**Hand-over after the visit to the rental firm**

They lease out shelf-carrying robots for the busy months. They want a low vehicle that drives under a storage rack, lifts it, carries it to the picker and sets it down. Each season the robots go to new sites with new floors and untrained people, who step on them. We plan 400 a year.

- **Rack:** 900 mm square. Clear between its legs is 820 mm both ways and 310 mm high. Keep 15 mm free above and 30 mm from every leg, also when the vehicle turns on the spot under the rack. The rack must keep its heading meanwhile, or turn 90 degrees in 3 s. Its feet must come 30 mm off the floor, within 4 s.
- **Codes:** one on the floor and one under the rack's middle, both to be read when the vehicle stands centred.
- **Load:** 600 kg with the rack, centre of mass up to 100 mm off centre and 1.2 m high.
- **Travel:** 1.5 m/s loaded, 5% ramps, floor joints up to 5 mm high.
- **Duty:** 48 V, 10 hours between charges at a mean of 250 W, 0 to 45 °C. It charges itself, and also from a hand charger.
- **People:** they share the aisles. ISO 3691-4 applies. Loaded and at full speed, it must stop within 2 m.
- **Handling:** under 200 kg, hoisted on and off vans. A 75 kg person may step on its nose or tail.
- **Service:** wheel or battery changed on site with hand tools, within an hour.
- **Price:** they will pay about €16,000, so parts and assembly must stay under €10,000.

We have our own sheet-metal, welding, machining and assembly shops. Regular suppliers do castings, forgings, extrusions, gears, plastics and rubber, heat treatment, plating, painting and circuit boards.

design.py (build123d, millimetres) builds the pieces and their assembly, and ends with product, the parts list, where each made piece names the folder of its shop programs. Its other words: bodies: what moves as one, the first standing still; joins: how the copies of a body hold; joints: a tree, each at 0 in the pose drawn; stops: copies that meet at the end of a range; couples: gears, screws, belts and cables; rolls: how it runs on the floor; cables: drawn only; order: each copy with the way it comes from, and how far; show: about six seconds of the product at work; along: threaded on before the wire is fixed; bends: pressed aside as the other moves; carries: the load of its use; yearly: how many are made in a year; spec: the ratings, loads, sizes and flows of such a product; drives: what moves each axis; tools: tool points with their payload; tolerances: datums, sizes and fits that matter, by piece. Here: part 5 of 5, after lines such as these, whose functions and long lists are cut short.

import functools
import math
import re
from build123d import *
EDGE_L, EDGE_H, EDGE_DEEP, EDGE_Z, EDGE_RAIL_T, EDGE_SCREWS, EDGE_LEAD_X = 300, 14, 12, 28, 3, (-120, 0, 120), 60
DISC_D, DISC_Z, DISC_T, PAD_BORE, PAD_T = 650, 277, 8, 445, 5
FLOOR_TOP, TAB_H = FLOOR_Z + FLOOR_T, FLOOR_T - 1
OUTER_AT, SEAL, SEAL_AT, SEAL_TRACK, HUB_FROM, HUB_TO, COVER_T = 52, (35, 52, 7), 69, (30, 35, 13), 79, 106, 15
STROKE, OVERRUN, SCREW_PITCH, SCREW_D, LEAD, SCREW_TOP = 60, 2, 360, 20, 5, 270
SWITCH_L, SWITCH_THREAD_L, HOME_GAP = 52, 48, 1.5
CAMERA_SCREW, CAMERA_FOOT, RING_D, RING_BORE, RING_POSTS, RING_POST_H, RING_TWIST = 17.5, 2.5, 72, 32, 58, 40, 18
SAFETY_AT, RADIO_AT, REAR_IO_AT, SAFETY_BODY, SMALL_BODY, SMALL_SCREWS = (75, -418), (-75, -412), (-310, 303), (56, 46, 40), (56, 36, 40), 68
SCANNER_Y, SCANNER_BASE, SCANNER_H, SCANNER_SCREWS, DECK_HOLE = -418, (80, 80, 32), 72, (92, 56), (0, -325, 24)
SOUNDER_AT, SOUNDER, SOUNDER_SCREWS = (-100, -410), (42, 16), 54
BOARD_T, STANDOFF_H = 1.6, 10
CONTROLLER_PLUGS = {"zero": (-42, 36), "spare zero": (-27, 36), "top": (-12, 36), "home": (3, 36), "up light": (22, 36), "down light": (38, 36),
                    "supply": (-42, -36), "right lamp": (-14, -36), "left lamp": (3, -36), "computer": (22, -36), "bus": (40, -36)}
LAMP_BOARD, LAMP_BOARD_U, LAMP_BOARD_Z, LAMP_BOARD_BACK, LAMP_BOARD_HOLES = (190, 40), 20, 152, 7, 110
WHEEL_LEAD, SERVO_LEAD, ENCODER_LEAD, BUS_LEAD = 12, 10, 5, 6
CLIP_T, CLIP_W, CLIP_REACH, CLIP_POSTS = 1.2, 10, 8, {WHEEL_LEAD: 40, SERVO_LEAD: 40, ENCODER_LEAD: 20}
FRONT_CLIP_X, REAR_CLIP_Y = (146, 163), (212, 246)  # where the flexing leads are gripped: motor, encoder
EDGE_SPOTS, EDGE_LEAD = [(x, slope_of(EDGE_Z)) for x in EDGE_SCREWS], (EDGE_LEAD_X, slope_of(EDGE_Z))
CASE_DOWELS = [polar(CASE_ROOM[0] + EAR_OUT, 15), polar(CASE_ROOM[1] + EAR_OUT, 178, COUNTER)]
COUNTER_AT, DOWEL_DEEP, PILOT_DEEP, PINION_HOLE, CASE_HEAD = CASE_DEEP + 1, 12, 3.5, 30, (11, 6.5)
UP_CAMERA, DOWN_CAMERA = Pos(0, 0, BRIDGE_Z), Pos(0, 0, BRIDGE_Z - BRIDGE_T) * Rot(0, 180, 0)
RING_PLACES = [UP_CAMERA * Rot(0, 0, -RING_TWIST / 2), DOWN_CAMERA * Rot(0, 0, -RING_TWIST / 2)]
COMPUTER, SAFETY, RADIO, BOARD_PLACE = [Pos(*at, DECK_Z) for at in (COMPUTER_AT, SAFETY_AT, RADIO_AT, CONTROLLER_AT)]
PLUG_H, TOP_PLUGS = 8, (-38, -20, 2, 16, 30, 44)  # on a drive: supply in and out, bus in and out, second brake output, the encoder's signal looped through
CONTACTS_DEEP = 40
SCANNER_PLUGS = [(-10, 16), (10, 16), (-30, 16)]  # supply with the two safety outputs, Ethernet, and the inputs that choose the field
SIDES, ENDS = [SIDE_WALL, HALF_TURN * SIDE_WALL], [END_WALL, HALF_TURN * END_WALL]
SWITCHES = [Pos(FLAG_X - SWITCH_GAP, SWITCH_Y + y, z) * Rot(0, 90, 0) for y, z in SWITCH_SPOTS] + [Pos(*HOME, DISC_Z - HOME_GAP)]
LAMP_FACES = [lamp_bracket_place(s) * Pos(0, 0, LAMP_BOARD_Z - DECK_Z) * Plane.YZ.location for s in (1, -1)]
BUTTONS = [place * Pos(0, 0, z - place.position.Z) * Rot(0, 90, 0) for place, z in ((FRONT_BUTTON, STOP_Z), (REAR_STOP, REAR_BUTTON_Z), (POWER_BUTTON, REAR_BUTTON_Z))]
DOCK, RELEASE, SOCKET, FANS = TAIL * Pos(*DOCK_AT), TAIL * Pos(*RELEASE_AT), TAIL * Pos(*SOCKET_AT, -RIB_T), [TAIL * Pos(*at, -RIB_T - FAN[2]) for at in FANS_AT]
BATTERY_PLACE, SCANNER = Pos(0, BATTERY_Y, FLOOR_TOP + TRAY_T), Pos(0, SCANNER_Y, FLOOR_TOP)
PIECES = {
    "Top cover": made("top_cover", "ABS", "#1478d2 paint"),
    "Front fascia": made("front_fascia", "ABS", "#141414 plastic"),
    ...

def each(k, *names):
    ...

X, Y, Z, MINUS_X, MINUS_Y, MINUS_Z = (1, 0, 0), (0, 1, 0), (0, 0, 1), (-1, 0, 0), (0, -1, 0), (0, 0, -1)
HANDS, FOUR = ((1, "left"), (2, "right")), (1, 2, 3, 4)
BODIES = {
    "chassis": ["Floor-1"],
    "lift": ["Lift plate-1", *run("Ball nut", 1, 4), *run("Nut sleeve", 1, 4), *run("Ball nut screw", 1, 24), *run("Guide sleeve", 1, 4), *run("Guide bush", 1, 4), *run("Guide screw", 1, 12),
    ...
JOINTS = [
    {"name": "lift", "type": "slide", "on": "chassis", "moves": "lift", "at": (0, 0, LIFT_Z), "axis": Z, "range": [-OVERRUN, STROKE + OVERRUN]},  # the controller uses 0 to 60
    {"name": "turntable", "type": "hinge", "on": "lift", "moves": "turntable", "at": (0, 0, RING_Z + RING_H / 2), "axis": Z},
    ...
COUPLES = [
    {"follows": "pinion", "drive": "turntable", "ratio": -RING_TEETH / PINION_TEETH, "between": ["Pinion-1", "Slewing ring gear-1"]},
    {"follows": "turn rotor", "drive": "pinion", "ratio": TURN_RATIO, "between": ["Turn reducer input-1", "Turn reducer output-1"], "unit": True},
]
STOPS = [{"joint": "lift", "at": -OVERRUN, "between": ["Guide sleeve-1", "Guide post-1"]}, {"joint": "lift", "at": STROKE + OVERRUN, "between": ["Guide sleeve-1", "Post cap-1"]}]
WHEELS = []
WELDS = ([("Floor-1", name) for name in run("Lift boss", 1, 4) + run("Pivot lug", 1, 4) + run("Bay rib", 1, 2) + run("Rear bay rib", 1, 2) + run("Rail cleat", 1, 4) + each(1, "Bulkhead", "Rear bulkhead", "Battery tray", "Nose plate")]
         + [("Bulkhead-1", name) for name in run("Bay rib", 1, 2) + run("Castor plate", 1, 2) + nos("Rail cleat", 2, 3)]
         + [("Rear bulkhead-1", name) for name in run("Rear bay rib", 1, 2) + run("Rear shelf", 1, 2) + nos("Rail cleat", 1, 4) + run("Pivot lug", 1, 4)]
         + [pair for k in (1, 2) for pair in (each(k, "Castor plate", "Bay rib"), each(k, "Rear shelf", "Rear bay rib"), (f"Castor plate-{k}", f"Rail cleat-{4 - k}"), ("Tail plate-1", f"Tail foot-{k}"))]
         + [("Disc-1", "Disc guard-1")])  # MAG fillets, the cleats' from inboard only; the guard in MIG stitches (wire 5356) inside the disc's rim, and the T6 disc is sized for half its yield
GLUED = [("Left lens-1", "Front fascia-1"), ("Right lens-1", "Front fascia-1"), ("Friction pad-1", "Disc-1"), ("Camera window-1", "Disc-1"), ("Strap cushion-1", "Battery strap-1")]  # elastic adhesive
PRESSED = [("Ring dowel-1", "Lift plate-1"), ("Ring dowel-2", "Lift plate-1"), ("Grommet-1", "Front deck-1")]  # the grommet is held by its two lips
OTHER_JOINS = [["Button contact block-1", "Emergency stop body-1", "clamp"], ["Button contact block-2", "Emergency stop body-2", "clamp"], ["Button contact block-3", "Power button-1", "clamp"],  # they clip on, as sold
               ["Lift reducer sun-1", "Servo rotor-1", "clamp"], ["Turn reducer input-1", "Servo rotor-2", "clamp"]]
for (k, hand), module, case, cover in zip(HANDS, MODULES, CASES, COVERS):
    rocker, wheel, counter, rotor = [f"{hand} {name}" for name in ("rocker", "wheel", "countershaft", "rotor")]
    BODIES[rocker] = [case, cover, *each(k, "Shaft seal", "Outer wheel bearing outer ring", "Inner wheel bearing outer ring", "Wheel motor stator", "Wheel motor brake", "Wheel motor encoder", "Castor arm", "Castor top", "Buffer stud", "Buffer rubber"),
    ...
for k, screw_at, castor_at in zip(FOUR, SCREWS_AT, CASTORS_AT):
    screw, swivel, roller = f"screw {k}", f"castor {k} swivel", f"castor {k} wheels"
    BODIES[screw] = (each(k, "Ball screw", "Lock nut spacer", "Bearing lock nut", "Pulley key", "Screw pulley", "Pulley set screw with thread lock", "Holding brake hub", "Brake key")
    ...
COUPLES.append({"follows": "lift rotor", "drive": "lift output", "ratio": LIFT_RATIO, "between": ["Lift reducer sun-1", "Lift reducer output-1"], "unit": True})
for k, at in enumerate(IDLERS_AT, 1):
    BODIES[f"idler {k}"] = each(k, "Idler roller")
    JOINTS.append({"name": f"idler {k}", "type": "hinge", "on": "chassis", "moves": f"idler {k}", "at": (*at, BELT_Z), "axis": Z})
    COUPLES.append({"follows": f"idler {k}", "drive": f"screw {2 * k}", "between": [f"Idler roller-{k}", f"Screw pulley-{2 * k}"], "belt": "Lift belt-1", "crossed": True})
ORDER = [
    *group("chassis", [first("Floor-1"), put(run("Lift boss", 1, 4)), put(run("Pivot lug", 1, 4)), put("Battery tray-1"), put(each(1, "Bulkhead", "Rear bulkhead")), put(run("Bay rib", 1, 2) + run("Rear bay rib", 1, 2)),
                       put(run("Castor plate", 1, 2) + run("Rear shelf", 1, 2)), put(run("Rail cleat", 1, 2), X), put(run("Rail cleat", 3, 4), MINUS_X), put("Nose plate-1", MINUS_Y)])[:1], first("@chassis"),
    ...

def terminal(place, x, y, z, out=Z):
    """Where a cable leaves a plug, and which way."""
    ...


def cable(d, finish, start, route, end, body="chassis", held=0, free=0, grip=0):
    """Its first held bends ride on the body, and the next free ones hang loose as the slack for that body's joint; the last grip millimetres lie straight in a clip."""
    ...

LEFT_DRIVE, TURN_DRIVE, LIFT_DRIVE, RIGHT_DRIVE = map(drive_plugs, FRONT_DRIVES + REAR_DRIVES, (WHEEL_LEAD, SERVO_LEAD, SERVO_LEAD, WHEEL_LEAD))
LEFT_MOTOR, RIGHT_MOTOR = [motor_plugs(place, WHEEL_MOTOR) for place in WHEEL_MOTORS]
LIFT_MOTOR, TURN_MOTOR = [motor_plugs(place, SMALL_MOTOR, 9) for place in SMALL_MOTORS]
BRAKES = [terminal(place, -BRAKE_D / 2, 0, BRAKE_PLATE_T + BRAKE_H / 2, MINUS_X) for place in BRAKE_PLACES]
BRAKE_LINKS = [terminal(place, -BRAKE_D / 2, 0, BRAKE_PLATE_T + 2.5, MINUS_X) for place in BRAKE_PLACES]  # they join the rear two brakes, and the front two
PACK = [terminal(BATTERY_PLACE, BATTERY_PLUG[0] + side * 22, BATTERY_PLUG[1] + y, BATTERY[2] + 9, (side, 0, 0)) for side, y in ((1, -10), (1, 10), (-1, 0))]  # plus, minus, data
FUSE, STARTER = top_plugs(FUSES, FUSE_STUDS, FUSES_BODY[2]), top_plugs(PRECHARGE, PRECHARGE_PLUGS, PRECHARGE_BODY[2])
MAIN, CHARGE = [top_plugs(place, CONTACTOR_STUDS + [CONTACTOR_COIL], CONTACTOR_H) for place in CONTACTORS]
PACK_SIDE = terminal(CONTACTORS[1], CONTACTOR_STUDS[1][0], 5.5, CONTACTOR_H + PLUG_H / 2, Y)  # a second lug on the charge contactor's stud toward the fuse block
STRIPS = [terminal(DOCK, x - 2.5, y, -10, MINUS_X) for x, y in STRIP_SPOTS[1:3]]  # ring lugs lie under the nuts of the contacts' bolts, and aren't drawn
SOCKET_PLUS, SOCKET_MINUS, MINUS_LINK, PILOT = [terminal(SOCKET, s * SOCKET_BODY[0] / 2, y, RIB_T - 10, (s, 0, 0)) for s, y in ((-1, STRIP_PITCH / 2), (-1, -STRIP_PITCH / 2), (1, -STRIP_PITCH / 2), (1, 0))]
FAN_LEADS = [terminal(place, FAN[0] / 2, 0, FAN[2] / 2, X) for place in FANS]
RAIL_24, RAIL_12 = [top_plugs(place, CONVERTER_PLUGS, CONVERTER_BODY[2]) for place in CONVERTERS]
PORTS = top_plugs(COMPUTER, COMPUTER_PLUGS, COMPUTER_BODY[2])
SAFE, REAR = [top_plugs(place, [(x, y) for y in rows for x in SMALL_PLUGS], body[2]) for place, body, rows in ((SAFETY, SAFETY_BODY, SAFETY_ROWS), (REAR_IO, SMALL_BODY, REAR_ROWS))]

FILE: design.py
SCANNER_LEADS = [terminal(SCANNER, -x, SCANNER_BASE[1] / 2 + PLUG_H, z, Y) for x, z in SCANNER_PLUGS]

BOARD = {name: terminal(BOARD_PLACE, *spot, STANDOFF_H + BOARD_T + 7) for name, spot in CONTROLLER_PLUGS.items()}
LAMPS = [terminal(face, 0, LAMP_BOARD[1] / 2, STANDOFF_H + BOARD_T + 2.5, Y) for face in LAMP_FACES]
LIGHTS = [terminal(place, 0, -RING_D / 2, RING_POST_H + BOARD_T + 2.5, MINUS_Y) for place in RING_PLACES]
CAMERAS = [terminal(place, 0, -22, 16, MINUS_Y) for place in (UP_CAMERA, DOWN_CAMERA)]
SENSORS, CONTACTS = [terminal(place, 0, 0, -SWITCH_L, MINUS_Z) for place in SWITCHES], [terminal(place, 0, 0, -CONTACTS_DEEP, MINUS_Z) for place in BUTTONS]
EDGES = [terminal(end, *EDGE_LEAD, EDGE_RAIL_T, MINUS_Z) for end in ENDS]
FRONT_GRIP, REAR_GRIP = [[plug - clip + CLIP_W for clip in clips] for plug, clips in ((LEFT_DRIVE["motor"][0].X, FRONT_CLIP_X), (RIGHT_DRIVE["motor"][0].Y, REAR_CLIP_Y))]
RED, BLACK, ORANGE, GREEN, GREY, VIOLET, YELLOW = [f"{colour} rubber" for colour in ("red", "black", "orange", "green", "grey", "#6a3d9a", "yellow")]

# Supply rails
#   48 V, battery 70 Ah, main fuse 100 A: two 16 mm2 cores to the fuse block.
#   Charging, fuse 63 A, cores of 10 mm2: the plus strip on the tail goes to the charge contactor and nowhere else, so the strips are dead while that is open. It shuts only when
#   the floor camera reads the dock's code and the dock reports contact by radio; its auxiliary contact reports a weld. The hand charger's finger-proof socket lies on the pack's side
#   of the contactor, which its pilot contact keeps open; the pilot also bars driving. The pack's protection board ends the charge. A robot with a flat pack wakes from the hand charger.
#   48 V switched, 2 x 50 A fuses behind the drive contactor: single cores of 6 mm2 to the left wheel and turntable drives, and to the lift and right wheel drives.
#   The pre-charge unit fills the drives' capacitors through 47 ohms (1 A) before it shuts that contactor, whose auxiliary contact reports a weld.
#   48 V auxiliary, fuse 5 A: to the two converters.  24 V 6 A: one lead to the motion controller with its switches and lamps, one to the safety controller,
#   which feeds scanner, sounder, brakes, fans and contactor coils.  12 V 5 A: navigation computer, and from its ports the radio and (5 V) both cameras.
# Motors: each has a drive of its own, an orange cable (three phases, earth and the 24 V brake pair from the drive's brake output) and a green encoder cable.
#   Wheels 19 A, 44 A for seconds, 2.5 mm2; lift and turntable 10 A, 20 A at peak, 1.5 mm2. The lift's drive also opens the four brakes on the ball screws, two on each lead, only while it moves,
#   and shuts them if the motor's torque falls away, as it does when the belt breaks.
#   Clips on the decks grip the motor leads that flex; the ties that hold the other cables to ducts, decks and each other aren't drawn
# Bus, violet: CAN, 24 V and the two channels each of safe stop and safe torque off, from the motion controller through the safety controller and the four drives
#   to the rear terminal unit, which reads the battery, the socket's pilot, the power button and the brake release, and switches both contactors and both fans. The button wakes the pack through its data lead.
#   From the safety controller to the rear terminal unit its 24 V pair, which feeds brakes, coils and fans, has 0.75 mm2, and the six signal cores have 0.14.
#   While the brake release is held, the wheel drives open their brakes with the torque off, and the robot can be pushed.
# Sensors, grey: three lift switches and the turntable's home switch on the motion controller's inputs; lamps and ring lights on its outputs; the scanner's Ethernet on the computer.
# Safety circuit, yellow: the scanner's two safety outputs, both stop buttons, the front edge and the rear bumper on the safety controller (the rear ones through the rear terminal unit).
#   Speed: each wheel's safety encoder is looped through its drive to the safety controller, which so knows speed and direction, and chooses the scanner's field by a lead of its own:
#   2 m ahead up to 1.5 m/s; 0.7 m up to 0.8 m/s; 0.2 m and as wide as the body up to 0.3 m/s, to enter a shelf or set it in a row; for turning on the spot, an arc inside the shelf's legs.
#   Backward, as into the dock, it allows 0.1 m/s. The bumper switches after 3 mm, and the robot then stands within 16 mm of its 20; the strips lie 28 mm behind its face.
#   Stop buttons, edge and bumper latch: the same ramp (none under 0.3 m/s), then the drive contactor and the torque drop and all brakes close, until the power button resets it; the computer stays on.
#   Only overspeed or a failed ramp closes the brakes at speed; each day they are proved against the motors' torque. The sounder warns before the robot starts, turns or reverses.
#   With the lift raised, the wheel drives are held to their rated torque and speed up at 0.6 m/s2. On ramps, which the map marks, the speed is capped at 0.5 m/s.
CABLES = [
    cable(7, RED, PACK[0], "x175 x205y357z218 xy z", FUSE[5]),
    cable(7, BLACK, PACK[1], "x165 x247y xz209 z", FUSE[11]),
    cable(7, RED, FUSE[1], "z231 xy z", MAIN[1]),
    cable(7, RED, MAIN[0], "z231 xy z", FUSE[3]),
    cable(7, RED, FUSE[4], "z239 xy z", CHARGE[1]),
    cable(6, RED, STRIPS[0], "+9 x81y438z144 x184y432z205 x221y369z229 -10", CHARGE[0]),
    cable(6, RED, SOCKET_PLUS, "+10 x176y428z154 x191y370z192 -18", PACK_SIDE),
    cable(6, BLACK, STRIPS[1], "x", MINUS_LINK),
    cable(6, BLACK, SOCKET_MINUS, "x176 y400z160 x248y347z223 xy z", FUSE[10]),
    cable(5, GREY, STARTER[2], "z192 x285y325z208 xy z", FUSE[9]),
    cable(3.5, GREY, STARTER[0], "z187 x251y323z219 xy z", MAIN[2]),
    cable(5, RED, FUSE[6], "z208 x241y232 x135z92 y-226 x258z206 xy z", LEFT_DRIVE["in +"]),
    cable(5, BLACK, FUSE[7], "z216 x260y265 x190y223z145 x140z94 y-221 x272z206 xy z", LEFT_DRIVE["in -"]),
    cable(5, RED, FUSE[0], "z208 x228y275 x196y254 x-220 y264z237 xy z", RIGHT_DRIVE["in +"]),
    cable(5, BLACK, FUSE[2], "z215 x240y253 x-215 y281z235 xyz258 z", RIGHT_DRIVE["in -"]),
    cable(5, RED, LEFT_DRIVE["out +"], "z206 x206y-293 x-192 x-203z213 xy z", TURN_DRIVE["in +"]),
    cable(5, BLACK, LEFT_DRIVE["out -"], "z208 x197y-291z200 x-229 xyz210 z", TURN_DRIVE["in -"]),
    cable(5, RED, RIGHT_DRIVE["out +"], "z220 y334z250 xy z", LIFT_DRIVE["in +"]),
    cable(5, BLACK, RIGHT_DRIVE["out -"], "z244 xy z", LIFT_DRIVE["in -"]),
    cable(WHEEL_LEAD, ORANGE, LEFT_MOTOR[0], "y-216 x73y-245z x91y x", LEFT_DRIVE["motor"], "left rocker", free=2, grip=FRONT_GRIP[0]),
    cable(ENCODER_LEAD, GREEN, LEFT_MOTOR[1], "y-234 z111 x122 yz x", LEFT_DRIVE["encoder"], "left rocker", free=2, grip=FRONT_GRIP[1]),
    cable(WHEEL_LEAD, ORANGE, RIGHT_MOTOR[0], "y68 xy179z y", RIGHT_DRIVE["motor"], "right rocker", free=1, grip=REAR_GRIP[0]),
    cable(ENCODER_LEAD, GREEN, RIGHT_MOTOR[1], "y134 x-205z xy219 y", RIGHT_DRIVE["encoder"], "right rocker", free=1, grip=REAR_GRIP[1]),
    cable(SERVO_LEAD, ORANGE, LIFT_MOTOR[0], "z158 x-215y146 xy241z y", LIFT_DRIVE["motor"]),
    cable(ENCODER_LEAD, GREEN, LIFT_MOTOR[1], "z150 xy160 y187z y", LIFT_DRIVE["encoder"]),
    cable(3.5, GREY, BRAKES[1], "x-115 x-150y220 x-205y286z231 xy z", LIFT_DRIVE["brake 1"]),
    cable(3.5, GREY, BRAKES[3], "x127 y-145z82 y188 x-140 x-189y266z179 x-227z231 xy z", LIFT_DRIVE["brake 2"]),
    cable(3.5, GREY, BRAKE_LINKS[0], "x", BRAKE_LINKS[1]),
    cable(3.5, GREY, BRAKE_LINKS[2], "+9 x-110z107 x110 -9", BRAKE_LINKS[3]),
    cable(SERVO_LEAD, ORANGE, TURN_MOTOR[0], "y z x", TURN_DRIVE["motor"], "lift", free=2, grip=FRONT_GRIP[0]),
    cable(ENCODER_LEAD, GREEN, TURN_MOTOR[1], "y-215 x-135 y-241z182 yz x", TURN_DRIVE["encoder"], "lift", free=2, grip=FRONT_GRIP[1]),
    cable(3.5, GREY, SENSORS[3], "z208 x-203 y-376 x-168 y-312z147 xy z", BOARD["home"], "lift", held=1, free=2),
    cable(5, BLACK, FUSE[8], "z205 x251y238z220 x134z99 y-232 x258z192 xy z", RAIL_12[0]),
    cable(5, BLACK, RAIL_12[1], "z194 x272y-295 x-274 xy z", RAIL_24[0]),
    cable(4, BLACK, RAIL_12[2], "z188 x201y-295 xy z", PORTS[4]),
    cable(4, BLACK, RAIL_24[2], "z188 x-181y-315 xyz143 z", BOARD["supply"]),
    cable(4, BLACK, RAIL_24[3], "z182 x-191y-299z207 xy z", SAFE[0]),
    cable(4, VIOLET, BOARD["bus"], "z146 x-24z153 xyz183 z", SAFE[1]),
    cable(BUS_LEAD, VIOLET, SAFE[2], "z188 x107y-384z196 x150y-345z207 xyz215 z", LEFT_DRIVE["bus in"]),
    cable(BUS_LEAD, VIOLET, LEFT_DRIVE["bus out"], "z214 x40y-291z189 x-40 xyz220 z", TURN_DRIVE["bus out"]),
    cable(BUS_LEAD, VIOLET, TURN_DRIVE["bus in"], "z209 x-199y-248z206 x-133y-205z96 y181 x-201y299z237 xy z", LIFT_DRIVE["bus in"]),
    cable(BUS_LEAD, VIOLET, LIFT_DRIVE["bus out"], "z219 x-221y309z262 xyz261 z", RIGHT_DRIVE["bus in"]),
    cable(BUS_LEAD, VIOLET, RIGHT_DRIVE["bus out"], "z260 x-311y291z259 xyz203 z", REAR[8]),
    cable(4, YELLOW, SAFE[3], "z178 x54y-382 x28z117 x-108y-231 x-140z92 y232 x-264z211 xy z", REAR[0]),
    cable(4, YELLOW, CONTACTS[0], "y-387 x24z178 xy z", SAFE[4]),
    cable(3, YELLOW, EDGES[0], "+10 x51y-394z53 x20y-332z66 x-1y-319z92 x1y-332z118 x43y-403z171 -12", SAFE[5]),
    cable(5, YELLOW, SCANNER_LEADS[0], "y-358 y-322z90 x-4z119 x54y-387z182 xy z", SAFE[6]),
    cable(4, YELLOW, terminal(Pos(*SOUNDER_AT, FLOOR_TOP), 0, SOUNDER[0] / 2, 8, Y), "y-378 x-4y-330 z131 x52y-383z186 xy z", SAFE[7]),
    cable(4, YELLOW, RIGHT_DRIVE["speed"], "+14 x-236y272z231 x-128y189z90 y-170 x-108y-259z148 x22y-385z192 -20", SAFE[8]),
    cable(4, YELLOW, LEFT_DRIVE["speed"], "+21 x129y-296z188 x120y-375z190 -20", SAFE[11]),
    cable(4, YELLOW, SCANNER_LEADS[2], "+6 x-2y-318z72 x-11y-334z169 x29y-382z191 -11", SAFE[9]),
    cable(4, YELLOW, CONTACTS[1], "y367 x179y313 y250z202 x-264 xyz219 z", REAR[4]),
    cable(3, YELLOW, EDGES[1], "+19 y432z64 x-225z211 xy z", REAR[3]),
    cable(3.5, GREY, CONTACTS[2], "y372 x-269y374z212 xy z", REAR[7]),
    cable(3.5, GREY, terminal(RELEASE, 10, 0, -17.5, X), "x-175 y376z142 x-281z207 xy z", REAR[11]),
    cable(4, GREY, FAN_LEADS[0], "+7 x-215y399z212 x-259y362z236 -10", REAR[2]),
    cable(4, GREY, FAN_LEADS[1], "x66 x-15z220 xy z", REAR[6]),
    cable(3.5, GREY, STARTER[1], "z193 y274 x265y249z212 x-260 x-300y288 xy z", REAR[1]),
    cable(3.5, GREY, CHARGE[2], "z219 y280 y248z207 x-281 x-298y286 xy z", REAR[5]),
    cable(3.5, GREY, PILOT, "+15 x-25y433z162 x-114y432z217 x-143y416z224 x-239y325z235 -16", REAR[9]),
    cable(4, VIOLET, PACK[2], "x-123 x-299y xz204 z", REAR[10]),
    cable(5, GREY, SCANNER_LEADS[1], "y-359 x5y-336z77 yz186 x z", PORTS[0]),
    cable(4, GREY, terminal(RADIO, 0, 0, SMALL_BODY[2] + PLUG_H), "z182 x33y x z", PORTS[5]),
    cable(4, GREY, BOARD["computer"], "z145 x35z182 xy z", PORTS[6]),
    cable(4, GREY, CAMERAS[0], "y-38 x33z182 xy z", PORTS[2]),
    cable(4, GREY, CAMERAS[1], "y-44 x32z187 xy-186 y z", PORTS[1]),
    cable(3, GREY, LIGHTS[0], "+17 x-50z227 y-212z189 xyz141 z", BOARD["up light"]),
    cable(3, GREY, LIGHTS[1], "+15 x-27z113 x-65y-247z147 xy z", BOARD["down light"]),
    cable(3.5, GREY, SENSORS[0], "x132 x107y47z87 y-183 x-61 xyz156 z", BOARD["zero"]),
    cable(3.5, GREY, SENSORS[1], "x114 z87 y-188 x-60 xyz155 z", BOARD["spare zero"]),
    cable(3.5, GREY, SENSORS[2], "x131 x114z83 y-164 x-40y-221 xy-263z147 y z", BOARD["top"]),
    cable(4, GREY, LAMPS[0], "z188 x183 y-397z160 x yz142 z", BOARD["left lamp"]),
    cable(4, GREY, LAMPS[1], "z188 x-192 x-146z149 xy z", BOARD["right lamp"]),
]

product = {
    "name": "Shelf-lifting warehouse autonomous mobile robot",
    "yearly": 400,
    "pieces": PIECES,
    "bodies": BODIES,
    "joins": [[*pair, how] for pairs, how in ((WELDS, "weld"), (GLUED, "glue"), (PRESSED, "press")) for pair in pairs] + OTHER_JOINS,
    "joints": JOINTS,
    "stops": STOPS,
    "bends": [each(k, "Buffer rubber", "Rear shelf") for k, _ in HANDS],
    "couples": COUPLES,
    "rolls": {"along": MINUS_Y, "wheels": WHEELS},
    "drives": [
        *[{"joint": f"{hand} wheel", "by": each(k, "Wheel motor stator", "Wheel motor rotor"), "rated": 45, "peak": 110, "speed": 860, "brake": True} for k, hand in HANDS],  # 2.4 N m x 20; 1.5 m/s
        {"joint": "lift", "by": ["Servo stator-1", "Servo rotor-1"], "rated": 7000, "peak": 9000, "speed": 20, "brake": True},  # the drive's current is limited to what the belt bears
        {"joint": "turntable", "by": ["Servo stator-2", "Servo rotor-2"], "rated": 190, "peak": 380, "speed": 60, "brake": True},  # 1.27 N m x 280, limited by the drive; the peak puts 1930 N on the pinion
    ],
    "tools": [{"on": "Friction pad-1", "at": (0, 0, DISC_Z + DISC_T + PAD_T), "payload_kg": 600}],  # with its centre of mass up to 100 mm off the disc's axis and 1.2 m over the floor
    "carries": [{"on": ["Friction pad-1"], "newtons": 5900}],
    "tolerances": {name: {"general": "ISO 2768-mK", "features": [{"at": (s * x, y, z), "position": 0.03} for x, y in dowels]}
                   for piece, z, dowels in (("gear case", DOWEL_DEEP / 2, CASE_DOWELS), ("gear cover", COVER_T / 2, CASE_DOWELS[:1]))
                   for name, s in ((piece.capitalize(), 1), (f"Right {piece}", -1))},  # reamed in the set-up that bores the bearing seats
    "cables": CABLES,
    "order": ORDER,
    "show": [{"light": True, "seconds": 0.5}, {"move": {"roll": 600}, "seconds": 1.5}, {"move": {"lift": STROKE}, "seconds": 1.5}, {"move": {"turntable": 180}, "seconds": 1.5}, {"move": {"roll": 1200}, "seconds": 1.5}, {"move": {"lift": 0}, "seconds": 1}],
    "spec": {"size": [710, 950, 290], "grams": 170000, "volts": 48, "watts": 250, "run_hours": 10, "celsius": [0, 45]},
}
